**Hand-over after the visit to the university rescue-robotics laboratory**

They train fire crews to search damaged buildings and want a remotely driven four-wheeled robot with its main camera on a mast. The driver sits outside with a game pad, over wireless or cable. They need five a year.

What they need:

- See over debris: lens at least 650 mm above the floor. The same robot must pass under a beam 600 mm up.
- Overall, no wider than 650 mm, no longer than 850 mm with the camera up or in the low-beam state, and no taller than 1,000 mm.
- With the camera up, look 80 degrees left, right, up and down while parked. The driver also needs a lit view of the ground just ahead.
- Two people carry it: 35 kg at most, without payload.
- Carry 3 kg of supplies on top and 0.5 kg of extra sensors at the camera.
- Drive at 0.75 m/s, climb and hold on a 25 degree ramp, and get over a single 100 mm step. If the rear hangs up, it must free itself.
- Work for one hour at an average of 120 W, on a 24 V drive battery to suit their chargers. Fresh batteries in ten minutes, on site.
- A stop button on the robot, or a lost link, must stop all motion and hold it on the ramp. The pictures must stay live.
- Concrete dust and light splashes; no hosing down.

They supply the zoom camera: 49 mm wide, 72 long, 56 high, 0.17 kg, with four M3 threads in its base, 30 mm apart across and 54 along the view. They also supply a PC/104 computer and video card, 90 x 96 mm, on the standard's hole pattern.

We build it in our own machining and sheet-metal shop. There will be no injection moulds or casting dies for five a year, and one fitter assembles each robot.

---

**What the step and the ramp ask of the wheels**

I budget 25 kg, but my piece-by-piece estimate is already about 27.5 kg. With 3.5 kg of payload I size for 31 kg, or 304 N.

The 100 mm step sets the wheel. With 300 mm tyres, half the weight on the front pair and friction of 0.8, the edge pushes back with 152 / (0.33 + 0.8 x 0.94) = 140 N. The rear pair must then push with 95 N, and its grip gives 0.8 x 152 = 122 N. A 200 mm wheel meets the edge at axle height and needs 152 / 0.8 = 190 N, so it stays put.

Torque per side:

- Step: (0.8 x 140 + 95) x 0.15 / 2 = 15.5 N m.
- 25 degree ramp: 304 x 0.42 x 0.15 / 2 = 9.6 N m.
- Turning on the spot: sideways scrub of 0.8 x 304 x 0.165 = 40 N m, over a track of 396 mm, gives 15 N m.

I choose 15 N m rated and 25 N m peak.

**Two motors that will not fit end to end**

One motor per wheel needs no belts, but a 150 W motor with gearhead, brake and encoder is 152.5 mm long. Two on one axle line need 305 mm, and the inner rails stand 224 mm apart. So each side has one motor. The left drives the front axle, the right the rear, and a 20 mm toothed belt on equal 40-tooth pulleys drives the other axle. Steering is by skidding. At 7,000 rpm and 126:1 the wheels run at about 55 rpm, or 0.86 m/s.

Each axle runs in one bearing in the side wall and one in the inner rail. Three times the laden weight on one wheel puts 912 x 24 = 21.9 N m on the cross hole for the hub screw. The 15 mm section keeps about 144 mm3 there, so the stress is 152 MPa, and higher at the hole's edge. I choose alloy steel 42CrMo4.

**One arm for the view, the beam and the stuck tail**

A telescopic mast would get under the beam but could not free the tail. A hinged mast does both: it folds forward over the lid, and swung back it presses on the ground. It travels 70 degrees forward and 130 back. A linear actuator on a single crank cannot cover 200 degrees, so a rotary drive it is.

The mast's cage touches the ground about 630 mm behind the pivot. With the centre of mass 100 mm behind the middle, lifting the tail takes 304 x 265 / 1,032 = 78 N there, or up to 49 N m, as the mast's own weight helps. That is twice what I allow the 42 mm planetary gearhead. A single-start module 2 worm with a 30-tooth wheel follows it, 1,050:1 in all. Its lead angle of 4.6 degrees should hold the mast at rest, but is no brake under vibration, so the arm's motor has a sprung brake.

A fall would drive shock into the teeth, so the worm wheel sits between friction discs that slip at 80 N m. That torque puts 8 kN on the crank's key; on 2.5 x 26 mm this is 123 MPa, so I choose the stronger 7075 for the crank. The pole is 25 x 2 stainless tube: 80,000 / 770 = 104 MPa. Its cross pin lies on the neutral axis for this load.

The pole stands 38 mm behind the pivot. Placed on the pivot, it would strike the front edge of the lid's slot before reaching 70 degrees.

**Keeping the picture upright**

Pan first, tilt second is the usual order. On a folded mast, though, the pan axis would lean with the pole and roll the picture. I put tilt first, parallel to the mast's hinge. It takes out the 70 degrees, and pan stays vertical. A yoke on the pole carries a swinging cradle, and the pan pedestal stands on the cradle.

The head, roughly 0.55 kg, has its centre some 41 mm from the tilt axis, and the 0.5 kg payload, on the camera roof, up to 100 mm. Together they need at most 0.22 + 0.49 = 0.71 N m. The cradle's base, 0.2 kg and 69 mm below the axis, takes 0.14 off again. The tilt drive gives 0.75. Two crossed hoops of 8 mm rod guard the head. A servo-tilted camera with lamps in the nose shows the ground ahead.

**A hull that holds bearings in line**

A folded tub would be quick, but its thin walls are poor bearing seats. I use milled 5 mm side plates in 6061, tied by five 15 mm square bars, with an 8 mm inner rail on four spacers inside each. Folded 5052 closes the box: a 2 mm floor and a 1.5 mm lid. Nose and skids stay behind the tyres' front at step height, so rubber meets the step first.

**Making five a year**

Plates, housings and yoke parts are milled, round parts turned, and covers laser-cut and folded. Many small holes in the milled and turned parts follow in drill jigs. The wheel domes are vacuum-formed over a turned tool; the mast's well liner is sintered from PA12 powder, as its curved walls would be slow to fold. Worm set, pulleys, belts, gearmotors and wheels are bought.

**Power, stop and leads**

The 24 V, 8 Ah pack holds 192 Wh, or 1.6 hours at 120 W. A separate 18 V, 3 Ah pack holds 54 Wh for the electronics, the head motors and the arm's brake, about 36 W by my estimate and 6 W more while the arm moves, so surges from the wheel and arm motors do not reach the computer.

Stop button and link watchdog both break one supply line. It feeds the motor contactor, the brake release, the head motors and the nose servo; the cameras branch off before the stop button. On the wheels, each sprung brake holds 0.3 x 126 = 38 N m a side. The arm's brake holds 0.3 x 1,050 = 315 N m, so the clutch slips first.

The mast's leads run in one 12 mm bundle through a split bush, with a slack loop at each joint. Each plug passes the 18 mm hole, so the mast comes off with its leads whole.

**Order of building and service**

The arm gearbox is built first and dowelled to its two crossbars. The sides follow with axles, belts and motors, then tray, front camera, mast, lid and wheels. Both packs ride on a belly hatch with six keyholes: loosen the screws, slide it 10 mm and lower it. Eleven screws free the lid, four of them in its lashing eyes.

**Check against the brief**

- Lens height: met, 765 mm for the 650 asked.
- Beam: met, about 570 mm folded, under 600. Folding to 75 degrees would bring it down to 520 mm, but the cage would clear the lid by only 9 mm, and the pole the front edge of the lid's slot by 2 mm. So the fold ends at 70 degrees, which leaves 52 mm and 7 mm. The first gap can still catch a hand, the second a finger. The controller is to make the arm creep through its last 20 degrees at 3 degrees a second, which is still to be programmed. Protection against crushing is missed all the same: both places need pressure-sensitive strips that stop the arm in time and make it back off. Their travel has to be matched to the arm's stopping distance, and their leads must part with the lid.
- Size: met. 568 mm wide, 710 long with the mast up and about 723 folded, 873 high, within 650, 850 and 1,000.
- Looking round: met, 90 degrees each way with the mast up. Folded, only 20 degrees of upward tilt remain. The hoops cross the picture; the laboratory must say whether that will do. Pan rides on tilt, so a view aside and up or down at once is rolled, and the driver's screen must turn it upright.
- Ground view: fitted; view and lighting to be tested. The camera turns only 20 degrees down, so its axis meets the ground some 0.5 m ahead of the tyres. Unless the lens's field covers the nearer ground, it must turn further.
- Mass: met on the estimate of 27.5 kg, of 35 allowed; to be weighed. The hull offers no grip, so four webbing loops with snap hooks are to be packed with each robot; the parts list still lacks them. They hook into the lid's four lashing eyes, which are screwed to the upper crossbars. One person on each side holds a front and a rear loop; the loops come off before driving. With 80% of the weight on the rear pair, an eye bears 0.8 x 270 / 2 = 108 N. Three times that, 7 mm from the screw's head, puts 324 x 7 / 30 = 76 MPa on its 20 x 3 mm foot. How well two people carry it this way is to be tried.
- Payload: the weight is met by calculation with the mast up. 30 N at mid-lid sags it about 2 mm; the head has about 0.18 N m to spare. A bare lid would let the supplies slide off, so they are lashed to its four eyes. These stand 270 mm apart, outside the folded cage, which is 246 mm wide. The extra sensors go on two M3 threads in the camera roof, above the lens and to its left. With their centre up to 100 mm from the tilt axis, the head needs 0.22 + 0.49 - 0.14 = 0.57 N m; no part of them may reach beyond 120 mm, or it meets the block where the hoops cross. Before the mast folds forward, the supplies must lie low beside the pole's path or come off. Beam, step and ramp all need the fold, and the cage leaves 52 mm, so the height of the supplies has to be asked.
- Speed: met, 0.86 m/s where 0.75 is needed.
- Ramp: drive and brake torque are met. With the mast up, the centre of mass comes close to the rear contact line, so the driver must fold it forward. To be tested. The guard against tipping is missed: a slope sensor must block climbing unless the mast lies forward, and keep it there on the ramp; the angle has to be worked out so that the mast can still free the tail.
- Step and freeing the tail: to be tested. Both depend on grip. The even weight that I assume on the step needs the mast folded forward, and the lift may take nearly all of the arm's rated 50 N m.
- One hour: met on nameplate capacity, 192 Wh for 120 and 54 Wh for at most 42; to be tested.
- Battery change: to be timed. Whether their 24 V chargers suit NiMH cells is an open question to them; the 18 V pack needs its own charger.
- Stop: the circuit covers all six drives. Whether the head sags without a brake is to be tested; if so, its tilt drive needs one. The mast must not sink onto anyone, and the worm alone could creep under vibration, so the arm's sprung brake locks it. This brake takes the place of the encoder, whose work the arm's potentiometer does; with both, the motor would block the drive pack when the hatch slides.
- Dust and splashes: axles and arm shaft have lip seals, the head has none. The bare sensor boards on head and nose need a coating. To be tested.
- Supplied camera and cards: met, on their own hole patterns.
- Five a year: met, without injection moulds or casting dies.
- Wireless or cable: a bridge with antenna and a tail socket are fitted; range and game-pad control are to be tested.

Other weak spots: long turns on the spot run the motors at their rating; the clutch does not protect the pole from sideways blows, whose stress at the cross pin's holes has yet to be worked out; and each rail goes on with its two bearings already in it, over two axles at once, so those journals must be an easy push fit with retaining compound.

The strips that I ask for under beam and the slope sensor under ramp are not yet in the model that follows. Both hold up its release.

design.py (build123d, millimetres) builds the pieces and their assembly, and ends with product, the parts list, where each made piece names the folder of its shop programs. Its other words: bodies: what moves as one, the first standing still; joins: how the copies of a body hold; joints: a tree, each at 0 in the pose drawn; couples: gears, screws, belts and cables; followers: pushed along until they touch; rolls: how it runs on the floor; cables: drawn only; order: each copy with the way it comes from, and how far; show: about six seconds of the product at work; along: threaded on before the wire is fixed; carries: the load of its use; yearly: how many are made in a year; spec: the ratings, loads, sizes and flows of such a product; drives: what moves each axis; tools: tool points with their payload; tolerances: datums, sizes and fits that matter, by piece. Part 1 of 4:

FILE: design.py
"""Four-wheel rescue robot with a one-axis camera arm. The nose points to -y; +x is the robot's left."""
import math
from functools import cache

from build123d import *


X, Y, Z = Vector(1, 0, 0), Vector(0, 1, 0), Vector(0, 0, 1)
BOTH = (-1, 1)
PITCH = {1.6: 0.35, 2: 0.4, 2.5: 0.45, 3: 0.5, 4: 0.7, 5: 0.8, 6: 1.0}  # ISO metric coarse
CLEAR = {1.6: 1.8, 2: 2.4, 2.5: 2.9, 3: 3.4, 4: 4.5, 5: 5.5, 6: 6.6}  # ISO 273 medium
CLINCH = {3: (4.2, 6.3, 1.5), 4: (5.4, 7.9, 2)}  # shank, body, height
SLIP = 0.04  # taken off a shaft that slides into its bore
LEAD_IN, SLIT = 0.5, 1.5
GROOVE_PLAY = 0.4  # on each side of a stop pin

# ---- Hull
HALF_WIDTH, TOP, BELLY, NOSE, SLOPE = 160, 244, 111, -299, 32  # nose and skids stay 10 inside the front tyres, which meet a step first
SHORT_TAIL, LONG_TAIL, LID_HEM = 226, 292, 196
SKIN, SHEET, BEND_R = 1.5, 2, 2
PLATE, BAR = 5, 15
INNER, FLOOR, CEILING = HALF_WIDTH - PLATE, BELLY + SHEET, TOP - SKIN
RECESS_HALF, RECESS_BACK, SILL_TOP, SILL_SEAM = 53, -216, 118, 0.4
SLOT_HALF, SLOT_FRONT, CHEEK_OUT, RELIEF = 26, 186, 58, 2
BLOCK_FRONT, FLANGE_OUT = 188, 34
LOW, HIGH, BAR_TOP = FLOOR + BAR / 2, CEILING - BAR / 2, FLOOR + BAR
NOSE_BAR, MID_BAR = NOSE + SKIN + BAR / 2, RECESS_BACK + SKIN + BAR / 2
TAIL_BAR, ARM_BAR = 212.5, BLOCK_FRONT - BAR / 2
NOTCH_Y = TAIL_BAR + BAR / 2 + 0.3
BARS = [(NOSE_BAR, LOW), (MID_BAR, LOW), (MID_BAR, HIGH), (TAIL_BAR, LOW), (ARM_BAR, HIGH)]
NOSE_SCREWS = [(s * 107, NOSE, 124) for s in BOTH]
HEM_Z = 202
TAIL_SCREWS = [(-140, SHORT_TAIL, HEM_Z), (-75, SHORT_TAIL, HEM_Z), (55, LONG_TAIL, HEM_Z), (140, LONG_TAIL, HEM_Z)]
CHEEK_SCREW = (-42, LONG_TAIL, HEM_Z)
FLOOR_SCREW_X, LINER_SCREW_X, STAND_SCREW_X, WELL_SCREW_X = 135, 40, 30, 14
FLOOR_SCREWS = [(x, y, BELLY) for y in (NOSE_BAR, MID_BAR, TAIL_BAR) for x in (-FLOOR_SCREW_X, 0, FLOOR_SCREW_X)]
LINER_SCREWS = [(s * LINER_SCREW_X, RECESS_BACK, LOW) for s in BOTH]
LASHING_EYES, EYE_T = [(s * FLOOR_SCREW_X, y) for y in (MID_BAR, ARM_BAR) for s in BOTH], 3  # over the two upper crossbars
BLOCK_SCREW_X, BLOCK_DOWEL_X, BLOCK_DOWEL = (-50, -34, 44, 80), (-42, 62), (4, 24)
SKID_W, SKID_H, SKID_FRONT, SKID_END, SKID_RAMP = 10, 18, -290, 165, 24
SKID_SCREW_Y, SKID_GUSSET_W, SKID_GUSSET_Z = 110, 28, -6
SKID_HOLES = (MID_BAR, -SKID_SCREW_Y, SKID_SCREW_Y)
PANEL_Y, LINER_GROMMET_Z = SHORT_TAIL - SKIN, 146
STOP_AT, SWITCH_AT, LAN_AT, CHARGE_AT = (128, LONG_TAIL - SKIN, 170), (-130, PANEL_Y, 178), (-84, PANEL_Y, 144), (-130, PANEL_Y, 146)

# ---- Wheels
WHEEL_R, TYRE_W, RIM_R, RIM_W, BEAD_R, TREAD_BLOCKS = 150, 36, 115, 30, 111, 44
AXLE_Y, AXLE_Z, WHEEL_X = 165, WHEEL_R, 198
CORNERS = [(sx, sy) for sx in BOTH for sy in BOTH]  # right front, right rear, left front, left rear
DRIVEN = [(-1, 1), (1, -1)]
SPOKES, SPOKE_W, SPOKE_PHASE, WHEEL_BOLT_R, DOME_SCREW_R = 5, 24, 36, 24, 87
DOME_R, DOME_H, DOME_WALL, DOME_X = 104, 71, 2, WHEEL_X + RIM_W / 2
RING_H = 9
HUB_X, HUB_D, HUB_FLANGE_D, HUB_FLANGE_X, HUB_FACE, HUB_SPIGOT, HUB_END, LOCK_X, LOCK_SEAT = 167, 34, 62, 188, 196, 24, 204, 174, 15
WHEEL_PLATE_T = 3

# ---- Wheel drives
RAIL_X, RAIL_T, RAIL_HALF, RAIL_TOP = 112, 8, 196, 190
RAIL_OUT, RAIL_MID = RAIL_X + RAIL_T, RAIL_X + RAIL_T / 2
SPACERS = [(s * y, z) for y, z in ((78, 180), (100, 138)) for s in BOTH]
SPACER_D, SPIGOT_D, SPIGOT_L, SPACER_THREAD = 14, 8, 2, 14.5
B6002, B6805, B6004, B6201, B7201 = (15, 32, 9), (25, 37, 7), (20, 42, 12), (12, 32, 10), (12, 32, 10)
B6803, B686, B684, MR83 = (17, 26, 5), (6, 13, 5), (4, 9, 4), (3, 8, 3)
AXLE_IN, OUTER_BEARING_X, END_PLAY = 114, 149, 0.2
PULLEY_X, PULLEY_W, PULLEY_BORE, PULLEY_TEETH, BELT_PITCH, BELT_W, BELT_T = 124, 24, 22, 40, 5, 20, 1.7  # 5MGT
BELT_X, PULLEY_R = PULLEY_X + PULLEY_W / 2, PULLEY_TEETH * BELT_PITCH / (2 * math.pi) - 0.57
PULLEY_SCREW_L = 12  # it stands on the key and ends below the belt's teeth
IDLER_Z, IDLER_TRAVEL, IDLER_X = AXLE_Z + 8.5, 16, BELT_X - B6201[2]
HOUSING_D, HOUSING_FLANGE_D, HOUSING_FLANGE, HOUSING_BOLT_R, AXLE_SEAL = 40, 58, 5, 24, (15, 24, 5)
PULLEY_KEY, HUB_KEY, DRIVE_KEY, MOTOR_KEY, CRANK_KEY = (6, 20), (5, 18), (4, 22), (4, 14), (6, 32)  # DIN 6885 A: width, length
KEY_SINK = {4: 2.5, 5: 3, 6: 3.5}  # depth in the shaft
KEY_RISE = {4: 1.8, 5: 2.3, 6: 2.8}  # depth in the hub
HUB_KEY_X, SOCKET_DEPTH, SOCKET_KEYWAY, RUN_OUT_D = 191, 29, 25, 5.5
GEARHEAD_D, GEARHEAD_L, MOTOR_D, MOTOR_L, BRAKE_D, BRAKE_L, ENCODER_D, ENCODER_L = 42, 58, 38, 64, 37, 18, 32, 12.5
GEARHEAD_PILOT, GEARHEAD_BOLT_R, MOTOR_SHAFT_D = 28, 17.5, 12
DRIVE_SHAFT_L, DRIVE_KEY_AT, MOTOR_SHAFT_L, MOTOR_KEY_AT = 32, 20, 24.5, 16.5
FLANGE_W, FLANGE_T, FLANGE_BOLT, FLANGE_PILOT = 48, 6, 19.5, 25

# ---- Arm drive; its pieces have their origin on the pivot
PIVOT = Vector(0, 237, 206)
ARM_RANGE, TO_BUMPER, TO_METAL = (-130, 70), (2, 0.1), (3, 0.7)  # degrees past each end; the cage would meet the lid 6.1 past the forward one
ARM_SHAFT_D, ARM_SEAL, ARM_BEARING_X = 20, (25, 35, 5), 33
CRANK_HALF, CRANK_HUB_R, CRANK_OFFSET, CRANK_SWEEP, CRANK_TOP, CRANK_FOOT = 20, 19, 38, 63.5, 3, -35
PINCH_AT, CROSS_PIN_Z, STOP_R, STOP_ANGLE, STOP_D, STOP_GROOVE = (56.5, -7), -22, 28, -65, 8, 6.5
STOP_PIN_L, STOP_PIN_IN, BUMPER_T, CRANK_FLAT, CLIP_TAB = 28, 16, 2.5, 12, 6
MODULE, WORM_TEETH, WORM_D, WORM_L, BACKLASH = 2, 30, 25, 44, 0.15
WORM_LEAD, LEAD_ANGLE, PRESSURE_ANGLE = math.pi * MODULE, math.degrees(math.atan(MODULE / WORM_D)), 20
WORM_TIP, WORM_ROOT, WHEEL_PITCH_R = WORM_D / 2 + MODULE, WORM_D / 2 - 1.25 * MODULE, MODULE * WORM_TEETH / 2
WORM_X, WORM_Z, WORM_JOURNAL, WORM_NOSE, WORM_KEY_AT = 72, -(WORM_D + MODULE * WORM_TEETH) / 2, 28, -57.5, -49
WHEEL_FACE, DISC_T, CLUTCH_D, PRESSURE_T, SPRING_T, NUT_T, CLUTCH_PIN = 18, 2, 60, 6, 7, 6, (5, 30)
WHEEL_IN, WHEEL_OUT = WORM_X - WHEEL_FACE / 2, WORM_X + WHEEL_FACE / 2
PRESSURE_X, CLUTCH_SLOT_R = WHEEL_OUT + DISC_T, CLUTCH_PIN[1] / 2 + 0.3
CAVITY_D, CAVITY_X, HOUSING_OUT, HOUSING_REAR, COVER_T, COVER_SEAL = 68, 52, 106, 47, 5, (10, 19, 4)
COVER_FACE, COVER_FOOT = HOUSING_OUT + COVER_T, -42
WORM_CAP_D, WORM_CAP_T = 24, 7
HOUSING_POCKET = ((15, -56), (48, 36))  # middle and size
WORM_SHIMS = 0.5  # the pack is picked at assembly, so that the worm has 0.02 to 0.05 of end play
COVER_SCREWS = [(-37, 27), (-37, -32), (36, -28), (40, 8)]
SHAFT_ENDS, CAM_X, CAM_L, CAM_D, CAM_LOBE, CAM_ANGLE = (-52.5, 122), 112, 19, 18, 12.4, -62.5
CAM_SCREW_X = (119.5, 127)
LIMIT_R, LIMIT_BEYOND = 13, 8  # the lobe's flank trips each switch about 2 degrees before the end of the range
LIMIT_ANGLES = (CAM_ANGLE + ARM_RANGE[0] - LIMIT_BEYOND, CAM_ANGLE + ARM_RANGE[1] + LIMIT_BEYOND)
BUTTON_D, BUTTON_OUT, BUTTON_TRAVEL, SWITCH_T = 2.5, 1.7, 1.4, 6.4
POT_POST_R, POT_POST_L = 28, 25
BELL_L, COUPLING_D, COUPLING_L, COUPLING_Y = 28, 22, 34, -75
WELL_R, WELL_T, BUSH_D, BUSH_WALL, BUSH_X, BUSH_Z, SERVICE_D = 65.5, 3, 18, 6, 12, 6, 30

# ---- Pole, yoke and cage; these have their origin on the pole's axis
POLE_D, POLE_WALL, POLE_Y = 25, 2, PIVOT.Y + CRANK_OFFSET
COLLAR_D, COLLAR_H, COLLAR_BOLT_R, COLLAR_PINCH, COLLAR_SET_Z = 50, 52, 19, (18, (10, 28)), 10
YOKE_Z, YOKE_HALF, CRADLE_Z, CRADLE_HALF, TILT_Z = 598, 105, 650, 95.5, 724
FRAME_DEPTH, BASE_T, UPRIGHT_T, UPRIGHT_OVER, UPRIGHT_R = 50, 10, 8, 14, 8
GUSSET = [(0, 0), (28, 0), (28, 10), (8, 40), (0, 40)]
GUSSET_BASE, GUSSET_UP = (9.5, 24.5), (19, 34)
CAGE_X, CAGE_Y, CAGE_BAR_Z, CAGE_BAR_H, CAGE_BAR_OVER, CAGE_SCREW_Y = 114, 110, 695, 14, 10, 15
CAGE_BAR_W = 2 * (CAGE_X - YOKE_HALF)
ROD_D, HOOP_R, CROSS_Z = 8, 16, 861
TIE_W, TIE_H, TIE_GAP, TIE_SCREW_Y = 29, 12, 0.2, 10.5
STUB_L, STUB_SET, STUB_FLAT, STUB_FLAT_FROM = 23, 3, 2.5, 9
DOWEL, DOWEL_Y, DOWEL_HOLE = (3, 12), 10, 8  # under each upright
STOP_PIN, STOP_PIN_HOLE, HEAD_GROOVE = (3, 10), 6.5, 2.5  # the head's stops
TILT_RANGE, PAN_RANGE, HEAD_OVERRUN, TILT_STOP_R = 90, 90, 3, 20.5
TILT_TEETH, TILT_PINION, TILT_PITCH, TILT_BELT_X, TILT_BELT_W, TILT_HUB_L = 30, 12, 3, 77, 9, 4.5  # HTD 3M
TILT_MOTOR_X, TILT_MOTOR_Y, TILT_MOTOR_Z, TILT_SHAFT_L = 66.5, 12, TILT_Z - 27.8, 20
BRACKET_X, BRACKET_SPAN, BRACKET_STEP, BRACKET_CHEEK, BRACKET_PINCH = 58, (-17, 10), 18, 4, -12.5  # across: from the motor's axis
BRACKET_SCREWS, BELT_TAKE_UP = ((64.5, 6), (79, 6)), 5
SMALL_GEARHEAD_D, SMALL_SHAFT_D, SMALL_FLAT, SMALL_BOLT_R, SMALL_PILOT = 16, 3, 1, 5.5, 6
POT_BOLT_Y = 15
ANTENNA_D, ANTENNA_ENDS, ANTENNA_Z, ANTENNA_TIES = 17, (-35, 66), 606, (-27, 53)
BUNDLE_D, COLLAR_TIE_Z, CLIP_AT = 12, 568, (-35, 8)
LOOP_CLIP_X, CLIP_W, CLIP_T, CLIP_REACH = 34, 8, 1, 12

# ---- Pan head
PEDESTAL_D, PEDESTAL_BORE, PEDESTAL_Z, PEDESTAL_TOP, PAN_MOTOR_Z = 42, 30, CRADLE_Z + BASE_T - 1.5, 714, 694
WINDOW_W, WINDOW_TOP, WINDOW_R, WINDOW_FLOOR, PEDESTAL_BOLT_R = 18, 696, 3.5, -11, 18
PAN_HUB_D, PAN_HUB_Z, PAN_SET_Z, PAN_BOLT_R = 48, PEDESTAL_TOP + 0.5, 719.5, 17
PAN_WEB, PAN_SPACER_L, PAN_SHAFT_L, SNAP_RING, SNAP_LAND, HUB_RELIEF = 3, 4, 28, (16.4, 19.8, 1.2), 1.2, (5, 1.5)
PAN_BEARING_Z = [PEDESTAL_TOP - 2 * B6803[2] - PAN_SPACER_L, PEDESTAL_TOP - B6803[2]]
PAN_STOP_R, PAN_STOP_ANGLE, HOME_ANGLE, HOME_SWITCH, MAGNET, SPACER_SET_ANGLES = 17, 30, 150, (4, 10), (4, 2), (60, 120)
DECK_Z, DECK_T, DECK_W, DECK_D, ROOF_T, ROOF_W = 729, 5, 96, 70, 4, 102
POST_L, POST_AT = 60, (44, 24)
DECK_WINDOW, DECK_WINDOW_AT, WAY_R, POST_BUNDLE, POST_TIE_Z = (16, 32), (35, 2), 5, (37, 19.5, 5), 750  # for the leads
DECK_TOP = DECK_Z + DECK_T
ROOF_Z = DECK_TOP + POST_L
ROOF_TOP = ROOF_Z + ROOF_T
CAMERA_W, CAMERA_H, CAMERA_L, CAMERA_FRONT, LENS_Z = 49, 56, 72, -37, 31
CAMERA_SCREWS = [(sx * 15, sy * 27) for sx, sy in CORNERS]
THERMO_X, THERMO_W, THERMO_T, THERMO_H, THERMO_Z, THERMO_SCREW = 36.5, 22, 7, 41, 26, 7
MIC_AT, MIC_SCREW = (-34, -31), 4.5
SENSOR_Y, SENSOR_SPAN, SENSOR_H, SENSOR_FOOT, SENSOR_SCREWS = -20, (-46, 37), 35, 20, ((-34, -6), (-8, -6))
RANGER_AT, FISHEYE_AT, RANGER_SIZE, RANGER_HOLES = (-24.5, 18), (18, 17), (43, 22), ((-18.5, 8.5), (18.5, -8.5))
REAR_Y, REAR_W, REAR_H, REAR_EYE, REAR_SCREWS = 8, 34, 29, (-20, 16), ((-30, 22), (-10, 22))
PAYLOAD_HOLES = ((44, -12), (44, 4))  # M3, free for extra sensors

# ---- Front camera; its pieces have their origin on its tilt axis
FRONT_AXIS, FRONT_RANGE = Vector(0, NOSE + 32, 166), (-60, 20)
STAND_HALF, STAND_T, STAND_BASE, STAND_R = 45, 3, (-29, 2), 14
SHELF_Z, SHELF_T, SHELF_HALF, SHELF_SPAN = 11, 3, 41, (-11, 37.5)
SERVO, SERVO_X, SERVO_FLANGE_X, SERVO_HOLES = (40, 20, 28), -37, -27.5, [(10 + sy * 24, sz * 5) for sy, sz in CORNERS]
HORN_R, LUG_X, PIVOT_BLOCK, PIVOT_SCREW_Y = 7, 36, (5, 27, 17), 9.5
LAMP_AT, LAMP_SIZE, LAMP_SCREW, LAMP_THREAD = (14.5, -6), (41, 16, 20), 12, 6
FACE_Y, FACE_SPAN, FACE_H, FACE_FOOT, FACE_SCREWS = -5, (-41, 34), 33, 24, ((-12, 13), (24, 13))
FRONT_RANGER_AT, BOARD_CAMERA_AT, LED_BAR_AT = (10.5, 20), (-22, 19), (-37, 19)
BOARD_CAMERA_HOLES, LED_BAR_HOLES = ((-7, -8), (7, 8)), ((0, 11), (0, -11))

# ---- Supply and boards
MOTOR_PACK, MOTOR_PACK_AT, LOGIC_PACK, LOGIC_PACK_AT = (168, 134, 65), (0, -70), (116, 68, 44), (-25, 42.5)
STRAP_W, STRAP_FOOT, PACK_PLAY, PAD_T = 36, 14, 0.75, 4
HATCH_HALF, HATCH_ENDS, HATCH_OPENING, OPENING_AT = 106, (-178, 134), (206, 254), (0, -23)
HATCH_SCREW_X, HATCH_SCREW_Y, HATCH_SLIDE, KEYHOLE_D, HATCH_LIP = 94, (-158, 120), 10, 10, 12
PACK_STOP, PACK_STOP_X = (60, 10, 10), -20
CONTACTOR, FUSE, BLOCK, RADIO = (44, 32, 40), (48, 20, 22), (56, 30, 22), (70, 44, 16)
CONTACTOR_AT, FUSE_AT, BLOCK_AT, RADIO_AT, BASE_SCREW = (-55, 124), (85, 34), (-56, 28), (-62, -12), 16
TRAY_Z, TRAY_HALF, TRAY_SCREW_Y, STANDOFF_L, BOARD_T = RAIL_TOP, 140, 125, 8, 1.6
TRAY_TONGUE = (-4, -170)
TRAY_SLOTS = [((20, 34), (70, 22)), ((-98, 48), (18, 14))]
BOARD_Z, BOARD_INSET = TRAY_Z + STANDOFF_L, 4.5
DRIVER, POWER, CONTROLLER, COMPUTER = (68, 72), (104, 62), (104, 110), (90, 96)
PC104_HOLES = [((x - 1.775) * IN, (y - 1.8875) * IN) for x, y in ((0.2, 0.2), (0.35, 3.575), (3.35, 0.2), (3.25, 3.575))]  # PC/104, in inches from the card's corner
DRIVERS_AT, POWER_AT, CONTROLLER_AT, COMPUTER_AT = [(x, 98) for x in (-74, 0, 74)], (54, -18), (54, -111), (-60, -87)
DRIVER_PLUGS = {"supply": (0, -30), "motor": (0, 30), "logic": (-29, -11), "brake": (17, 31)}
POWER_PLUGS = {"pack": (-36, 25.5), "stop": (21, 25), "coil": (34, 25), "computer": (-30, -25), "radio": (-16, -25), "controller": (27, -25)}
CONTROLLER_PLUGS = {"driver 1": (-31, 50), "driver 2": (-13, 50), "driver 3": (5, 50), "power": (28, 50), "arm": (47, 34), "limit 1": (47, 21), "limit 2": (47, 10),
                    "encoder 1": (-47, 38), "encoder 2": (-47, 24), "arm brake": (-47, 10), "computer": (-47, -4), "video": (-47, -34),
                    "pan motor": (-33, -22), "tilt motor": (-15, -22), "zoom camera": (-31, -37), "front fish-eye": (-16, -37), "rear fish-eye": (-4, -37),
                    "head ranger": (9, -37), "thermopile": (23, -37), "microphone": (36, -37), "tilt potentiometer": (-34, -50), "pan home": (-22, -50),
                    "front camera": (-10, -50), "front ranger": (3, -50), "servo": (16, -50), "lamp": (27, -50), "light bar": (37, -50)}


# ---------------------------------------------------------------- features
def place(at, way=Z, x=None):
    """A location whose z points along way."""
    return Plane(origin=at, x_dir=x, z_dir=way).location


def polar(r, angle):
    return r * math.cos(math.radians(angle)), r * math.sin(math.radians(angle))


def circle_of(r, count, first=0):
    return [polar(r, first + k * 360 / count) for k in range(count)]


def square_of(a, b=None):
    return [(sx * a, sy * (b or a)) for sx, sy in CORNERS]


def on_x(x, spots):
    return [(x, y, z) for y, z in spots]


def on_y(y, spots):
    return [(x, y, z) for x, z in spots]


def on_z(z, spots):
    return [(x, y, z) for x, y in spots]


def shifted(spots, by):
    return [(a + by[0], b + by[1]) for a, b in spots]


def boss(spots, way, d, length, mode=Mode.ADD):
    with Locations(*[place(p, way) for p in spots]):
        Cylinder(d / 2, length, align=(Align.CENTER, Align.CENTER, Align.MIN), mode=mode)


def block(xs, ys, zs, mode=Mode.ADD):
    with Locations((min(xs), min(ys), min(zs))):
        Box(*(abs(b - a) for a, b in (xs, ys, zs)), align=Align.MIN, mode=mode)


def drill(spots, way, d, depth):
    boss(spots, way, d, depth, Mode.SUBTRACT)


def tap(spots, way, m, depth):
    """A blind thread, drilled three pitches deeper."""
    drill(spots, way, m, depth)
    drill(spots, way, m - PITCH[m], depth + 3 * PITCH[m])


def sink(spots, way, d, depth):
    """A 90 degree countersink at the mouth of a hole of d."""
    with Locations(*[place(p, way) for p in spots]):
        Cone(d / 2 + depth, d / 2, depth, align=(Align.CENTER, Align.CENTER, Align.MIN), mode=Mode.SUBTRACT)


def countersunk(spots, way, m, depth):
    """For ISO 10642 heads."""
    drill(spots, way, CLEAR[m], depth)
    sink(spots, way, CLEAR[m], (2.24 * m - CLEAR[m]) / 2)


def seat(spots, way, d, depth):
    drill(spots, way, d, depth)
    sink(spots, way, d, LEAD_IN)


def keyseat(d, at, size):
    """A key's pocket in the +x side of a shaft along z."""
    width, length = size
    floor = Plane((d / 2 - KEY_SINK[width], 0, at), x_dir=Z, z_dir=X)
    with BuildSketch(floor) as pocket:
        SlotOverall(length, width)
    extrude(pocket.sketch, width, dir=X, mode=Mode.SUBTRACT)


def keyway(d, width, zs, side=1):
    block((0, side * (d / 2 + KEY_RISE[width])), (-width / 2, width / 2), zs, Mode.SUBTRACT)


def turned(start, outside, inside=(), edge=LEAD_IN):
    """Half the section of a turned piece: (diameter, where it ends) along z from start, with chamfers on the outer corners."""
    def stairs(steps):
        ends = [start] + [z for _, z in steps]
        return [(d / 2, z) for k, (d, _) in enumerate(steps) for z in ends[k:k + 2]]
    corners = [Vector(p) for p in stairs(outside) + stairs(inside or [(0, outside[-1][1])])[::-1]]
    points = []
    for a, b, c in zip(corners[-1:] + corners, corners, corners[1:] + corners[:1]):
        cut = min(edge, (b - a).length / 3, (c - b).length / 3)
        if (b - a).cross(c - b).Z > 0 and b.X > 0 and cut >= 0.2:
            points += [b + (a - b).normalized() * round(cut, 1), b + (c - b).normalized() * round(cut, 1)]
        else:
            points.append(b)
    with BuildSketch(Plane.XZ) as section:
        Polygon(*points, align=None)
    return section.sketch


def bent(points, t, r=BEND_R):
    """The section of a bent sheet: the points run along one face, and the metal lies to their left."""
    near = [Vector(p) for p in points]
    left = [Z.cross(b - a).normalized() for a, b in zip(near, near[1:])]
    far = [p + (a + b) * (t / (1 + a.dot(b))) for p, a, b in zip(near, left[:1] + left, left + left[-1:])]
    with BuildSketch() as section:
        Polygon(*near, *far[::-1], align=None)
        for k in range(1, len(near) - 1):
            inner, outer = (far[k], near[k]) if left[k - 1].cross(left[k]).Z > 0 else (near[k], far[k])
            fillet(section.vertices().sort_by_distance(outer)[0], r + t)
            fillet(section.vertices().sort_by_distance(inner)[0], r)
    return section.sketch


def outline(points, r=0, rounded=None):
    """A polygon, with the listed corners (or all) rounded."""
    with BuildSketch() as shape:
        Polygon(*points, align=None)
        if r:
            fillet([shape.vertices().sort_by_distance(Vector(points[k]))[0] for k in rounded or range(len(points))], r)
    return shape.sketch


def along_x(shape, xs, mode=Mode.ADD):
    """Extrudes a (y, z) sketch between two x."""
    extrude(Plane.YZ.offset(min(xs)) * shape, abs(xs[1] - xs[0]), dir=X, mode=mode)


def along_y(shape, ys, mode=Mode.ADD):
    """Extrudes an (x, z) sketch between two y."""
    extrude(Plane.XZ.offset(-min(ys)) * shape, abs(ys[1] - ys[0]), dir=Y, mode=mode)


def along_z(shape, zs, mode=Mode.ADD):
    extrude(Plane.XY.offset(min(zs)) * shape, abs(zs[1] - zs[0]), dir=Z, mode=mode)


def window(at, size, r):
    with BuildSketch() as shape:
        with Locations(at):
            RectangleRounded(*size, r)
    return shape.sketch


def board_holes(size, at=(0, 0)):
    return shifted(square_of(size[0] / 2 - BOARD_INSET, size[1] / 2 - BOARD_INSET), at)


def strap_holes(pack, at=(0, 0)):
    return shifted(square_of(pack[0] / 2 + PACK_PLAY + STRAP_FOOT - 6, STRAP_W / 4), at)


def slot(at, travel, width, angle=90):
    with BuildSketch() as shape:
        with Locations(at):
            SlotCenterToCenter(travel, width, rotation=angle)
    return shape.sketch


def arc_slot(r, angles, width):
    """The groove in which a stop pin runs."""
    with BuildSketch() as shape:
        with BuildLine(mode=Mode.PRIVATE) as path:
            CenterArc((0, 0), r, angles[0], angles[1] - angles[0])
        SlotArc(path.edge(), width)
    return shape.sketch


def base_holes(at):
    return [(at[0] + s * BASE_SCREW, at[1]) for s in BOTH]


STRAP_HOLES = strap_holes(MOTOR_PACK, MOTOR_PACK_AT) + strap_holes(LOGIC_PACK, LOGIC_PACK_AT)
HATCH_SCREWS = [(x, y) for y in HATCH_SCREW_Y for x in (-HATCH_SCREW_X, 0, HATCH_SCREW_X)]
PACK_STOPS = [(PACK_STOP_X, at[1] + s * (pack[1] / 2 + PACK_PLAY + PACK_STOP[1] / 2)) for at, pack, s in ((MOTOR_PACK_AT, MOTOR_PACK, -1), (MOTOR_PACK_AT, MOTOR_PACK, 1), (LOGIC_PACK_AT, LOGIC_PACK, 1))]
PACK_STOP_SCREWS = [p for at in PACK_STOPS for p in base_holes(at)]
STANDOFFS = [p for at in DRIVERS_AT for p in board_holes(DRIVER, at)] + board_holes(POWER, POWER_AT) + board_holes(CONTROLLER, CONTROLLER_AT) + shifted(PC104_HOLES, COMPUTER_AT)
TRAY_SCREWS = square_of(RAIL_MID, TRAY_SCREW_Y)
TRAY_BASES = [p for at in (FUSE_AT, BLOCK_AT, RADIO_AT) for p in base_holes(at)]
SKID_SCREWS = [(s * RAIL_MID, y) for s in BOTH for y in SKID_HOLES]


# ---------------------------------------------------------------- hull
def hull_line(tail, end):
    """The lid's outer line from the tail's lower edge over the top to the foot of the nose."""
    return [(tail, end), (tail, TOP - SLOPE), (tail - SLOPE, TOP), (NOSE + SLOPE, TOP), (NOSE, TOP - SLOPE), (NOSE, BELLY)]


def inside_hull(tail):
    """The corners of the room under the lid."""
    cut = SLOPE - SKIN * (2 - math.sqrt(2))
    rear, front = tail - SKIN, NOSE + SKIN
    return [(rear, BELLY), (rear, CEILING - cut), (rear - cut, CEILING), (front + cut, CEILING), (front, CEILING - cut), (front, BELLY)]


def make_lid():
    with BuildPart() as lid:
        along_x(bent(hull_line(SHORT_TAIL, LID_HEM), SKIN), (-HALF_WIDTH, -CHEEK_OUT))
        along_x(bent(hull_line(LONG_TAIL, LID_HEM), SKIN), (-CHEEK_OUT, HALF_WIDTH))
        block((-CHEEK_OUT - RELIEF, -CHEEK_OUT), (SHORT_TAIL - SLOPE - 3, SHORT_TAIL), (BELLY, TOP), Mode.SUBTRACT)  # bend relief
        block((-SLOT_HALF, SLOT_HALF), (SLOT_FRONT, LONG_TAIL), (BELLY, TOP), Mode.SUBTRACT)
        block((-RECESS_HALF, RECESS_HALF), (NOSE, RECESS_BACK), (SILL_TOP, TOP), Mode.SUBTRACT)
        block((-SILL_SEAM / 2, SILL_SEAM / 2), (NOSE, RECESS_BACK), (BELLY, SILL_TOP), Mode.SUBTRACT)  # the sill's halves meet here, so that each side folds freely
        drill(NOSE_SCREWS, Y, CLEAR[3], SKIN)
        drill(TAIL_SCREWS + [CHEEK_SCREW], -Y, CLEAR[3], SKIN)
        drill(on_z(TOP, LASHING_EYES), -Z, CLEAR[4], SKIN)
    return lid.part


def make_lashing_eye():
    """Origin on the lid, under its screw."""
    with BuildPart() as eye:
        along_x(bent([(-12, 22), (-12, 0), (8, 0)], EYE_T, EYE_T), (-10, 10))
        fillet(eye.edges().filter_by(Axis.Y).group_by(Axis.Z)[-1], 5)
        drill([(0, 0, 0)], Z, CLEAR[4], EYE_T)
        drill([(0, -12, 13)], Y, 10, EYE_T)  # for the hook of a strap or a carrying loop
    return eye.part


def make_floor_pan():
    front, wall_top = NOSE + SKIN, TOP - SLOPE - 2
    with BuildPart() as pan:
        along_x(bent([(front, BELLY), (SHORT_TAIL - SKIN, BELLY), (SHORT_TAIL - SKIN, wall_top)], SHEET), (-INNER, -CHEEK_OUT - RELIEF))
        along_x(bent([(front, BELLY), (LONG_TAIL - SKIN, BELLY), (LONG_TAIL - SKIN, wall_top)], SHEET), (FLANGE_OUT + RELIEF, INNER))
        block((-CHEEK_OUT - RELIEF, FLANGE_OUT + RELIEF), (front, TAIL_BAR + BAR / 2 - 2), (BELLY, FLOOR))
        block((-CHEEK_OUT, -SLOT_HALF), (TAIL_BAR, LONG_TAIL - SKIN), (BELLY, FLOOR))
        block((SLOT_HALF, FLANGE_OUT + RELIEF), (TAIL_BAR, LONG_TAIL - SKIN - 7), (BELLY, FLOOR))
        drill(FLOOR_SCREWS + on_z(BELLY, SKID_SCREWS + base_holes(CONTACTOR_AT)), Z, CLEAR[4], SHEET)
        along_z(window(OPENING_AT, HATCH_OPENING, 4), (BELLY, FLOOR), Mode.SUBTRACT)
        drill(on_z(BELLY, HATCH_SCREWS), Z, CLINCH[4][0], SHEET)
        drill([(x, y - SKIN, z) for x, y, z in TAIL_SCREWS], -Y, CLINCH[3][0], SHEET)
        drill([STOP_AT, LAN_AT], -Y, 16.2, SHEET)
        drill([CHARGE_AT], -Y, 12.2, SHEET)
        drill([SWITCH_AT], -Y, 12.2, SHEET)
    return pan.part


def make_battery_hatch():
    """It carries both packs and hangs on six loosened screws, until it is drawn back by its lip; origin on the belly."""
    front, rear = HATCH_ENDS
    notch = [CONTACTOR_AT[0] + s * CONTACTOR[0] / 2 for s in BOTH]  # round the contactor's screws
    with BuildPart() as hatch:
        along_x(bent([(rear, -SHEET - HATCH_LIP), (rear, 0), (front, 0)], SHEET), (notch[1], HATCH_HALF))
        block((-HATCH_HALF, notch[1]), (front, rear - 4), (-SHEET, 0))
        block(notch, (CONTACTOR_AT[1] - HATCH_SLIDE - 6, rear), (-SHEET, 0), Mode.SUBTRACT)
        fillet(hatch.edges().filter_by(Axis.Z).group_by(Axis.Y)[0], 6)
        for x, y in HATCH_SCREWS:
            along_z(slot((x, y - HATCH_SLIDE / 2), HATCH_SLIDE, CLEAR[4]), (-SHEET, 0), Mode.SUBTRACT)
        drill(on_z(0, shifted(HATCH_SCREWS, (0, -HATCH_SLIDE))), -Z, KEYHOLE_D, SHEET)
        drill(on_z(0, PACK_STOP_SCREWS), -Z, CLEAR[4], SHEET)
        drill(on_z(0, STRAP_HOLES), -Z, CLINCH[4][0], SHEET)
    return hatch.part


def make_pack_stop():
    with BuildPart() as stop:
        Box(*PACK_STOP)
        drill(on_z(-PACK_STOP[2] / 2, base_holes((0, 0))), Z, 4, PACK_STOP[2])
    return stop.part


def side_plate(tail, out):
    """Origin on the inner face; out: the way that the wheels lie."""
    face, way = out * PLATE, -X * out
    axles = [(s * AXLE_Y, AXLE_Z) for s in BOTH]
    with BuildPart() as plate:
        along_x(outline(inside_hull(tail), BEND_R + 1, (1, 2, 3, 4)), (0, face))
        for at, size in (((0, 216), (290, 36)), ((0, 142), (160, 44)), ((-244, 184), (72, 76))):  # lightening pockets
            along_x(window(at, size, 9), (0, out * 3), Mode.SUBTRACT)
        drill(on_x(face, axles), way, HOUSING_D, PLATE)
        drill(on_x(face, [p for at in axles for p in shifted(circle_of(HOUSING_BOLT_R, 4, 45), at)]), way, 4, PLATE)
        drill(on_x(face, BARS + SPACERS), way, CLEAR[5], PLATE)
        drill(on_x(0, SPACERS), -way, SPIGOT_D, SPIGOT_L + 0.2)
    return plate.part


def make_long_side_plate():
    with BuildPart() as plate:
        add(side_plate(LONG_TAIL, 1))
        drill([PIVOT], X, SERVICE_D, PLATE)  # the arm's potentiometer comes out through it
    return plate.part


def make_short_side_plate():
    return side_plate(SHORT_TAIL, -1)


def crossbar():
    block((-INNER, INNER), (-BAR / 2, BAR / 2), (-BAR / 2, BAR / 2))
    for s in BOTH:
        tap([(s * INNER, 0, 0)], -X * s, 5, 12.5)


def floor_threads(*more):
    drill([(x, 0, -BAR / 2) for x in (-FLOOR_SCREW_X, 0, FLOOR_SCREW_X, *more)], Z, 4, BAR)


def make_nose_bar():
    with BuildPart() as bar:
        crossbar()
        floor_threads()
        tap([(x, -BAR / 2, z - LOW) for x, _, z in NOSE_SCREWS], Y, 3, 8)
        tap([(s * STAND_SCREW_X, 0, BAR / 2) for s in BOTH], -Z, 3, 7)
    return bar.part


def make_middle_bar():
    with BuildPart() as bar:
        crossbar()
        floor_threads(-RAIL_MID, RAIL_MID)
        tap([(s * LINER_SCREW_X, -BAR / 2, 0) for s in BOTH], Y, 3, 8)
    return bar.part


def make_tail_bar():
    with BuildPart() as bar:
        crossbar()
        floor_threads()
        drill([(x, 0, -BAR / 2) for x in BLOCK_SCREW_X], Z, CLEAR[5], BAR)
        drill([(x, 0, -BAR / 2) for x in BLOCK_SCREW_X], Z, 9.5, 5.5)
        drill([(x, 0, -BAR / 2) for x in BLOCK_DOWEL_X], Z, BLOCK_DOWEL[0], BAR)
    return bar.part


def make_arm_bar():
    with BuildPart() as bar:
        crossbar()
        drill([(x, -BAR / 2, 0) for x in BLOCK_SCREW_X], Y, CLEAR[5], BAR)
        drill([(x, -BAR / 2, 0) for x in BLOCK_DOWEL_X], Y, BLOCK_DOWEL[0], BAR)
        tap([(s * WELL_SCREW_X, -BAR / 2, 0) for s in BOTH], Y, 3, 8)
        drill([(s * FLOOR_SCREW_X, 0, BAR / 2) for s in BOTH], -Z, 4, BAR)  # for the lashing eyes
    return bar.part


def make_recess_liner():
    front, top = NOSE + SKIN, CEILING - 0.3
    with BuildPart() as liner:
        along_z(bent([(-RECESS_HALF, front), (-RECESS_HALF, RECESS_BACK), (RECESS_HALF, RECESS_BACK), (RECESS_HALF, front)], SKIN, SKIN), (FLOOR + 0.3, top))
        along_x(outline([(front, top), (front, top - SLOPE), (front + SLOPE, top)]), (-INNER, INNER), Mode.SUBTRACT)
        block((-INNER, INNER), (front, front + BAR + 0.5), (FLOOR, BAR_TOP + 0.3), Mode.SUBTRACT)
        drill(LINER_SCREWS, Y, CLEAR[3], SKIN)
        drill([(0, RECESS_BACK, LINER_GROMMET_Z)], Y, 14, SKIN)  # for the grommet
    return liner.part


def make_skid():
    """Origin on its top face."""
    with BuildPart() as skid:
        along_x(outline([(SKID_FRONT, 0), (SKID_FRONT, -SKID_H), (SKID_END - SKID_RAMP, -SKID_H), (SKID_END, -3), (SKID_END, 0)]), (-SKID_W / 2, SKID_W / 2))
        drill([(0, y, -SKID_H) for y in SKID_HOLES], Z, CLEAR[4], SKID_H)
        drill([(0, y, -SKID_H) for y in SKID_HOLES], Z, 7.5, 8)
        tap([(0, SKID_FRONT, SKID_GUSSET_Z)], Y, 3, 8)
    return skid.part


def make_skid_gusset():
    edge = SKID_W / 2
    with BuildPart() as gusset:
        along_z(outline([(edge, 0), (edge - SKID_GUSSET_W - 4, 0), (edge - SKID_GUSSET_W - 4, -1.5), (edge - 4, -SKID_H), (edge, -SKID_H)]), (-SHEET / 2, SHEET / 2))
        drill([(0, SKID_GUSSET_Z, SHEET / 2)], -Z, CLEAR[3], SHEET)
    return gusset.part


def make_tray():
    half, (x, y) = RAIL_OUT + 1, TRAY_TONGUE
    with BuildPart() as tray:
        along_z(outline([(half, TRAY_HALF), (-half, TRAY_HALF), (-half, -TRAY_HALF), (x, -TRAY_HALF), (x, y), (half, y)], 4), (0, SHEET))
        for at, size in TRAY_SLOTS:
            along_z(window(at, size, WAY_R), (0, SHEET), Mode.SUBTRACT)
        for at, size in [(COMPUTER_AT, COMPUTER), (POWER_AT, POWER), (CONTROLLER_AT, CONTROLLER)] + [(at, DRIVER) for at in DRIVERS_AT]:
            along_z(window(at, (size[0] - 26, size[1] - 26), 6), (0, SHEET), Mode.SUBTRACT)  # air under each board
        drill(on_z(0, STANDOFFS), Z, CLINCH[3][0], SHEET)
        drill(on_z(0, TRAY_SCREWS + TRAY_BASES), Z, CLEAR[4], SHEET)
    return tray.part


def strap(pack):
    """A hat over the pack; origin on the hatch."""
    x, top = pack[0] / 2 + PACK_PLAY, pack[2] + PAD_T
    with BuildPart() as hat:
        along_y(bent([(-x - STRAP_FOOT, 0), (-x, 0), (-x, top), (x, top), (x, 0), (x + STRAP_FOOT, 0)], SKIN, SKIN), (-STRAP_W / 2, STRAP_W / 2))
        drill(on_z(0, strap_holes(pack)), Z, CLEAR[4], SKIN)
    return hat.part


def make_motor_pack_strap():
    return strap(MOTOR_PACK)


def make_logic_pack_strap():
    return strap(LOGIC_PACK)


# ---------------------------------------------------------------- wheel drives
def make_rail():
    """Origin on the inner face."""
    axles = [(s * AXLE_Y, AXLE_Z) for s in BOTH]
    with BuildPart() as rail:
        along_x(outline([(-RAIL_HALF, FLOOR), (RAIL_HALF, FLOOR), (RAIL_HALF, RAIL_TOP), (-RAIL_HALF, RAIL_TOP)], 12), (0, RAIL_T))
        for s in BOTH:
            along_x(window((s * 51, 146), (70, 46), 9), (0, RAIL_T), Mode.SUBTRACT)
            along_x(window((s * 117, 163), (36, 24), 9), (0, RAIL_T), Mode.SUBTRACT)
        along_x(slot((0, IDLER_Z), IDLER_TRAVEL, CLEAR[6]), (0, RAIL_T), Mode.SUBTRACT)
        depth = RAIL_OUT - AXLE_IN
        seat(on_x(RAIL_T, axles), -X, B6805[1], depth)
        drill(on_x(RAIL_T, axles), -X, 33, depth + 0.5)
        drill(on_x(RAIL_T, axles), -X, FLANGE_PILOT, RAIL_T)
        drill(on_x(RAIL_T, [p for at in axles for p in shifted(square_of(FLANGE_BOLT), at)]), -X, 4, RAIL_T)
        drill(on_x(RAIL_T, SPACERS), -X, CLEAR[5], RAIL_T)
        drill(on_x(RAIL_T, SPACERS), -X, SPIGOT_D, SPIGOT_L + 0.2)
        tap([(RAIL_T / 2, s * SKID_SCREW_Y, FLOOR) for s in BOTH], Z, 4, 10)
        tap([(RAIL_T / 2, s * TRAY_SCREW_Y, RAIL_TOP) for s in BOTH], -Z, 4, 9.5)
    return rail.part


def make_spacer():
    length = INNER - RAIL_OUT
    with BuildPart() as spacer:
        revolve(turned(-SPIGOT_L, [(SPIGOT_D - SLIP, 0), (SPACER_D, length), (SPIGOT_D - SLIP, length + SPIGOT_L)], edge=0.3), Axis.Z)
        tap([(0, 0, -SPIGOT_L)], Z, 5, SPACER_THREAD)
        tap([(0, 0, length + SPIGOT_L)], -Z, 5, SPACER_THREAD)
    return spacer.part


def make_bearing_housing():
    """Origin on the side plate's outer face."""
    inner = OUTER_BEARING_X - HALF_WIDTH
    floor = inner + B6002[2]
    with BuildPart() as housing:
        revolve(turned(inner, [(HOUSING_D - SLIP, 0), (HOUSING_FLANGE_D, HOUSING_FLANGE)], [(B6002[1], floor), (27, floor + 0.5), (21.5, 0), (AXLE_SEAL[1], HOUSING_FLANGE)]), Axis.Z)
        drill(on_z(0, circle_of(HOUSING_BOLT_R, 4, 45)), Z, CLEAR[4], HOUSING_FLANGE)
    return housing.part


def make_axle():
    """z is the distance from the robot's middle; the outer end stops on the wheel plate."""
    collar = AXLE_IN + B6805[2] + END_PLAY
    steps = [(B6805[0], collar), (28, PULLEY_X), (PULLEY_BORE - SLIP, OUTER_BEARING_X), (B6002[0], HUB_X - 1), (B6002[0] - SLIP, HUB_END)]
    with BuildPart() as axle:
        revolve(turned(AXLE_IN, steps), Axis.Z)
        seat([(0, 0, AXLE_IN)], Z, MOTOR_SHAFT_D, SOCKET_DEPTH)  # takes the gearhead's shaft
        keyway(MOTOR_SHAFT_D, DRIVE_KEY[0], (AXLE_IN, AXLE_IN + SOCKET_KEYWAY), -1)
        drill([(0, 0, AXLE_IN + SOCKET_KEYWAY)], -X, RUN_OUT_D, PULLEY_BORE)  # the slotting tool runs out into it
        keyseat(PULLEY_BORE, BELT_X, PULLEY_KEY)
        keyseat(B6002[0], HUB_KEY_X, HUB_KEY)
        drill([(B6002[0] / 2, 0, LOCK_X)], -X, 5, B6002[0])  # the hub's cross screw
    return axle.part


def make_idler_bush():
    shoulder = IDLER_X - RAIL_OUT
    end = shoulder + 2 * B6201[2] - 0.1
    with BuildPart() as bush:
        revolve(turned(0, [(18, shoulder), (B6201[0], end)], [(6, end)], 0.3), Axis.Z)
    return bush.part


def make_motor_flange():
    """Origin on the gearhead's face."""
    with BuildPart() as flange:
        along_z(window((0, 0), (FLANGE_W, FLANGE_W), 4), (0, FLANGE_T))
        boss([(0, 0, FLANGE_T)], Z, FLANGE_PILOT - SLIP, 1.4)
        chamfer(flange.edges().sort_by(Axis.Z)[-1], 0.3)
        seat([(0, 0, 0)], Z, GEARHEAD_PILOT, 2.2)
        drill([(0, 0, 0)], Z, 18, FLANGE_T + 1.4)
        countersunk(on_z(FLANGE_T, circle_of(GEARHEAD_BOLT_R, 4)), -Z, 4, FLANGE_T)
        drill(on_z(0, square_of(FLANGE_BOLT)), Z, CLEAR[4], FLANGE_T)
    return flange.part


def make_hub():
    """z is the distance from the robot's middle."""
    with BuildPart() as hub:
        revolve(turned(HUB_X, [(HUB_D, HUB_FLANGE_X), (HUB_FLANGE_D, HUB_FACE), (HUB_SPIGOT - 0.1, HUB_END)], [(B6002[0], HUB_END)]), Axis.Z)
        keyway(B6002[0], HUB_KEY[0], (HUB_X, HUB_END))
        drill([(HUB_D / 2, 0, LOCK_X)], -X, CLEAR[5], HUB_D / 2)
        drill([(LOCK_SEAT, 0, LOCK_X)], X, 9.5, HUB_D)
        drill(on_z(HUB_FACE, circle_of(WHEEL_BOLT_R, SPOKES)), -Z, 5, HUB_FACE - HUB_FLANGE_X)
    return hub.part


def make_wheel_plate():
    """It spreads the bolts' force over the plastic wheel, and is the hub's stop on the axle."""
    with BuildPart() as plate:
        boss([(0, 0, 0)], Z, HUB_FLANGE_D, WHEEL_PLATE_T)
        drill(on_z(0, circle_of(WHEEL_BOLT_R, SPOKES)), Z, CLEAR[5], WHEEL_PLATE_T)
    return plate.part


def make_dome():
    """Origin in the plane of its rim."""
    with BuildPart() as dome:
        with Locations((0, 0, DOME_H - DOME_R)):
            Sphere(DOME_R)
            Sphere(DOME_R - DOME_WALL, mode=Mode.SUBTRACT)
        split(bisect_by=Plane.XY)
    return dome.part


def make_dome_ring():
    with BuildPart() as ring:
        with Locations((0, 0, DOME_H - DOME_R)):
            Sphere(DOME_R - DOME_WALL - 0.1)
        boss([(0, 0, 0)], Z, 2 * DOME_R, RING_H, Mode.INTERSECT)
        with BuildSketch():
            Circle(DOME_SCREW_R + 1)
            with Locations(*circle_of(DOME_SCREW_R, SPOKES, SPOKE_PHASE)):
                Circle(8, mode=Mode.SUBTRACT)
        extrude(amount=RING_H, mode=Mode.SUBTRACT)
        drill(on_z(0, circle_of(DOME_SCREW_R, SPOKES, SPOKE_PHASE)), Z, 5, RING_H)  # for heat-set inserts
    return ring.part

# ---------------------------------------------------------------- arm drive
def about_pivot(points):
    return shifted(points, (-PIVOT.Y, -PIVOT.Z))


def cheek_outline():
    (rear, _), knee, shoulder = inside_hull(LONG_TAIL)[:3]
    return outline(about_pivot([(BLOCK_FRONT, BAR_TOP), (NOTCH_Y, BAR_TOP), (NOTCH_Y, FLOOR), (rear, FLOOR), knee, shoulder, (BLOCK_FRONT, CEILING)]), BEND_R + 1, (4, 5))


def case_outline(bottom):
    """The worm housing behind its flange, down to bottom."""
    shoulder, rear = inside_hull(LONG_TAIL)[2], PIVOT.Y + HOUSING_REAR
    knee = (rear, CEILING - (rear - shoulder[0]))
    return outline(about_pivot([(BLOCK_FRONT, bottom), (rear - 12, bottom), (rear, bottom + 12), knee, shoulder, (BLOCK_FRONT, CEILING)]), BEND_R + 1, (1, 2, 3, 4))


def bearing_wall(side, deep):
    """Seal from the slot's side, bearing from the other, and the threads and dowel holes for the two crossbars."""
    seat([(side * SLOT_HALF, 0, 0)], X * side, ARM_SEAL[1], ARM_SEAL[2])
    drill([(side * SLOT_HALF, 0, 0)], X * side, 31, ARM_BEARING_X - SLOT_HALF)
    seat([(side * deep, 0, 0)], -X * side, B6004[1], deep - ARM_BEARING_X)
    xs = [x for x in BLOCK_SCREW_X if x * side > 0]
    tap([(x, BLOCK_FRONT - PIVOT.Y, HIGH - PIVOT.Z) for x in xs], Y, 5, 11.5)
    tap([(x, TAIL_BAR - PIVOT.Y, BAR_TOP - PIVOT.Z) for x in xs], Z, 5, 12)
    x, (d, length) = BLOCK_DOWEL_X[side > 0], BLOCK_DOWEL
    drill([(x, BLOCK_FRONT - PIVOT.Y, HIGH - PIVOT.Z)], Y, d, length - BAR + 2)
    drill([(x, TAIL_BAR - PIVOT.Y, BAR_TOP - PIVOT.Z)], Z, d, length - BAR + 2)


STOP_GAP = 2 * math.degrees(math.asin(STOP_D / 2 / STOP_R))
BUMPER_ANGLES = [STOP_ANGLE + end + s * (STOP_GAP + over) for s, end, over in zip(BOTH, ARM_RANGE, TO_BUMPER)]
BUMPERS = on_x(-SLOT_HALF, [polar(STOP_R, a) for a in BUMPER_ANGLES])


def groove_ends(middle, ends, r):
    """Where the centres of a groove's round ends lie, for a pin that meets them at those angles."""
    return [middle + end - s * math.degrees(GROOVE_PLAY / r) for s, end in zip(BOTH, ends)]


def make_arm_cheek():
    with BuildPart() as cheek:
        along_x(cheek_outline(), (-CHEEK_OUT, -SLOT_HALF))
        bearing_wall(-1, CHEEK_OUT)
        ends = groove_ends(STOP_ANGLE, [end + s * over for s, end, over in zip(BOTH, ARM_RANGE, TO_METAL)], STOP_R)
        along_x(arc_slot(STOP_R, ends, STOP_D + 2 * GROOVE_PLAY), (-SLOT_HALF - STOP_GROOVE, -SLOT_HALF), Mode.SUBTRACT)  # its ends stop the arm
        drill(BUMPERS, -X, STOP_D, BUMPER_T)  # the bumpers stand a little proud of those ends
        along_x(window((18, -62), (60, 48), 9), (-CHEEK_OUT + 4, -SLOT_HALF), Mode.SUBTRACT)
        tap([Vector(CHEEK_SCREW) - PIVOT - Y * SKIN], -Y, 3, 8)
    return cheek.part


def make_worm_housing():
    front = BLOCK_FRONT - PIVOT.Y
    with BuildPart() as housing:
        along_x(cheek_outline(), (SLOT_HALF, FLANGE_OUT))
        along_x(case_outline(BAR_TOP), (FLANGE_OUT, HOUSING_OUT))
        seat([(HOUSING_OUT, 0, 0)], -X, CAVITY_D, HOUSING_OUT - CAVITY_X)
        bearing_wall(1, CAVITY_X)
        along_x(window(*HOUSING_POCKET, 9), (SLOT_HALF, 50), Mode.SUBTRACT)
        block((WORM_X + FLANGE_W / 2, HOUSING_OUT), (front, HOUSING_REAR), (BAR_TOP - PIVOT.Z, COVER_FOOT), Mode.SUBTRACT)
        seat([(WORM_X, front, WORM_Z)], Y, B7201[1], WORM_JOURNAL + B7201[2] - front)
        seat([(WORM_X, HOUSING_REAR, WORM_Z)], -Y, WORM_CAP_D, HOUSING_REAR - WORM_JOURNAL - B7201[2])  # the anvil's way to the rear bearing's inner ring; a sealing cap closes it
        tap(on_y(front, shifted(square_of(FLANGE_BOLT), (WORM_X, WORM_Z))), Y, 4, 12.5)
        tap(on_x(HOUSING_OUT, COVER_SCREWS), -X, 4, 8.5)
    return housing.part


def limit_place(angle):
    return place((COVER_FACE, *polar(LIMIT_R, angle)), X, (0, *polar(1, angle)))


LIMIT_HOLES = [(7.5, s * 4.75) for s in BOTH]
LIMIT_SCREWS = [(limit_place(a) * Pos(*p, 0)).position for a in LIMIT_ANGLES for p in LIMIT_HOLES]
POT_POSTS = [(0, s * POT_POST_R) for s in BOTH]


def make_housing_cover():
    with BuildPart() as cover:
        along_x(case_outline(PIVOT.Z + COVER_FOOT), (HOUSING_OUT, COVER_FACE))
        boss([(HOUSING_OUT, 0, 0)], -X, CAVITY_D - 0.1, 2)
        seat([(COVER_FACE, 0, 0)], -X, COVER_SEAL[1], COVER_SEAL[2])
        drill([(COVER_FACE, 0, 0)], -X, 13, COVER_T + 2)
        drill(on_x(COVER_FACE, COVER_SCREWS), -X, CLEAR[4], COVER_T)
        drill(LIMIT_SCREWS, -X, 2, COVER_T + 2)
        drill(on_x(COVER_FACE, POT_POSTS), -X, 3, COVER_T + 2)
    return cover.part


def make_arm_shaft():
    """z runs along the robot's x; it is threaded M20 x 1 for its two locknuts."""
    flange = WHEEL_IN - DISC_T
    steps = [(ARM_SHAFT_D, -ARM_BEARING_X), (ARM_SHAFT_D - SLIP, ARM_BEARING_X), (ARM_SHAFT_D, ARM_BEARING_X + B6004[2]), (26, flange - 6), (CLUTCH_D, flange),
             (ARM_SHAFT_D - SLIP, PRESSURE_X + PRESSURE_T + 1), (ARM_SHAFT_D, HOUSING_OUT - 4), (COVER_SEAL[0], SHAFT_ENDS[1])]
    with BuildPart() as shaft:
        revolve(turned(SHAFT_ENDS[0], steps), Axis.Z)
        keyseat(ARM_SHAFT_D, 0, CRANK_KEY)
        drill([(ARM_SHAFT_D / 2, 0, PRESSURE_X + PRESSURE_T / 2)], -X, CLUTCH_PIN[0], ARM_SHAFT_D)  # for the pin that drives the pressure plate
    return shaft.part


def make_seal_sleeve():
    with BuildPart() as sleeve:
        revolve(turned(0, [(ARM_SEAL[0], ARM_BEARING_X - CRANK_HALF)], [(ARM_SHAFT_D, ARM_BEARING_X - CRANK_HALF)]), Axis.Z)
    return sleeve.part


def make_pressure_plate():
    with BuildPart() as plate:
        revolve(turned(0, [(CLUTCH_D, PRESSURE_T)], [(ARM_SHAFT_D, PRESSURE_T)]), Axis.Z)
        block((-CLUTCH_SLOT_R, CLUTCH_SLOT_R), (-CLUTCH_PIN[0] / 2, CLUTCH_PIN[0] / 2), (0, PRESSURE_T), Mode.SUBTRACT)  # for the pin's two ends
    return plate.part


def make_coupling():
    with BuildPart() as coupling:
        revolve(turned(0, [(COUPLING_D, COUPLING_L)], [(MOTOR_SHAFT_D, COUPLING_L)]), Axis.Z)
        keyway(MOTOR_SHAFT_D, MOTOR_KEY[0], (0, COUPLING_L))
        drill([(-COUPLING_D / 2, 0, COUPLING_L - 8)], X, 4, COUPLING_D / 2)
    return coupling.part


def make_coupling_housing():
    """Origin on the worm housing's face; its nose holds the worm's front bearing, through the shims."""
    nose = PIVOT.Y - BLOCK_FRONT - WORM_JOURNAL - B7201[2] - WORM_SHIMS
    with BuildPart() as bell:
        along_z(window((0, 0), (FLANGE_W, FLANGE_W), 4), (-BELL_L, 0))
        boss([(0, 0, 0)], Z, B7201[1] - SLIP, nose)
        chamfer(bell.edges().sort_by(Axis.Z)[-1], LEAD_IN)
        seat([(0, 0, -BELL_L)], Z, FLANGE_PILOT, BELL_L + nose)
        drill(on_z(-BELL_L, square_of(FLANGE_BOLT)), Z, CLEAR[4], BELL_L)
    return bell.part


def make_crank():
    """The root clamp: it carries the pole behind the pivot, so that the arm folds over the lid."""
    reach = lambda z: math.sqrt(CRANK_SWEEP ** 2 - z ** 2)
    with BuildPart() as crank:
        with BuildSketch(Plane.YZ.offset(-CRANK_HALF)):
            with BuildLine():
                back = RadiusArc((reach(CRANK_TOP), CRANK_TOP), (reach(CRANK_FOOT), CRANK_FOOT), CRANK_SWEEP)
                hub = CenterArc((0, 0), CRANK_HUB_R, 90, 130)
                Polyline(hub @ 1, (6, CRANK_FOOT), back @ 1)
                Line(hub @ 0, (CRANK_FLAT, CRANK_HUB_R))
                FilletPolyline((CRANK_FLAT, CRANK_HUB_R), (CRANK_OFFSET - 19, CRANK_TOP), back @ 0, radius=9)
            make_face()
        extrude(amount=2 * CRANK_HALF)
        seat([(CRANK_HALF, 0, 0)], -X, ARM_SHAFT_D, 2 * CRANK_HALF)
        block((-CRANK_HALF, CRANK_HALF), (-ARM_SHAFT_D / 2 - KEY_RISE[6], 0), (-3, 3), Mode.SUBTRACT)
        seat([(0, CRANK_OFFSET, CRANK_FOOT)], Z, POLE_D, CRANK_HUB_R - CRANK_FOOT)
        block((-SLIT / 2, SLIT / 2), (CRANK_OFFSET, CRANK_SWEEP), (CRANK_FOOT, CRANK_HUB_R), Mode.SUBTRACT)
        drill([(CRANK_HALF, *PINCH_AT)], -X, CLEAR[5], CRANK_HALF)
        drill([(0, *PINCH_AT)], -X, 5, CRANK_HALF)
        drill([(CRANK_HALF, CRANK_OFFSET, CROSS_PIN_Z)], -X, 6, 2 * CRANK_HALF)
        drill([(-CRANK_HALF, *polar(STOP_R, STOP_ANGLE))], X, STOP_D, STOP_PIN_IN)
        tap([(0, CLIP_TAB, CRANK_HUB_R)], -Z, 3, 6)  # for the harness clip
    return crank.part
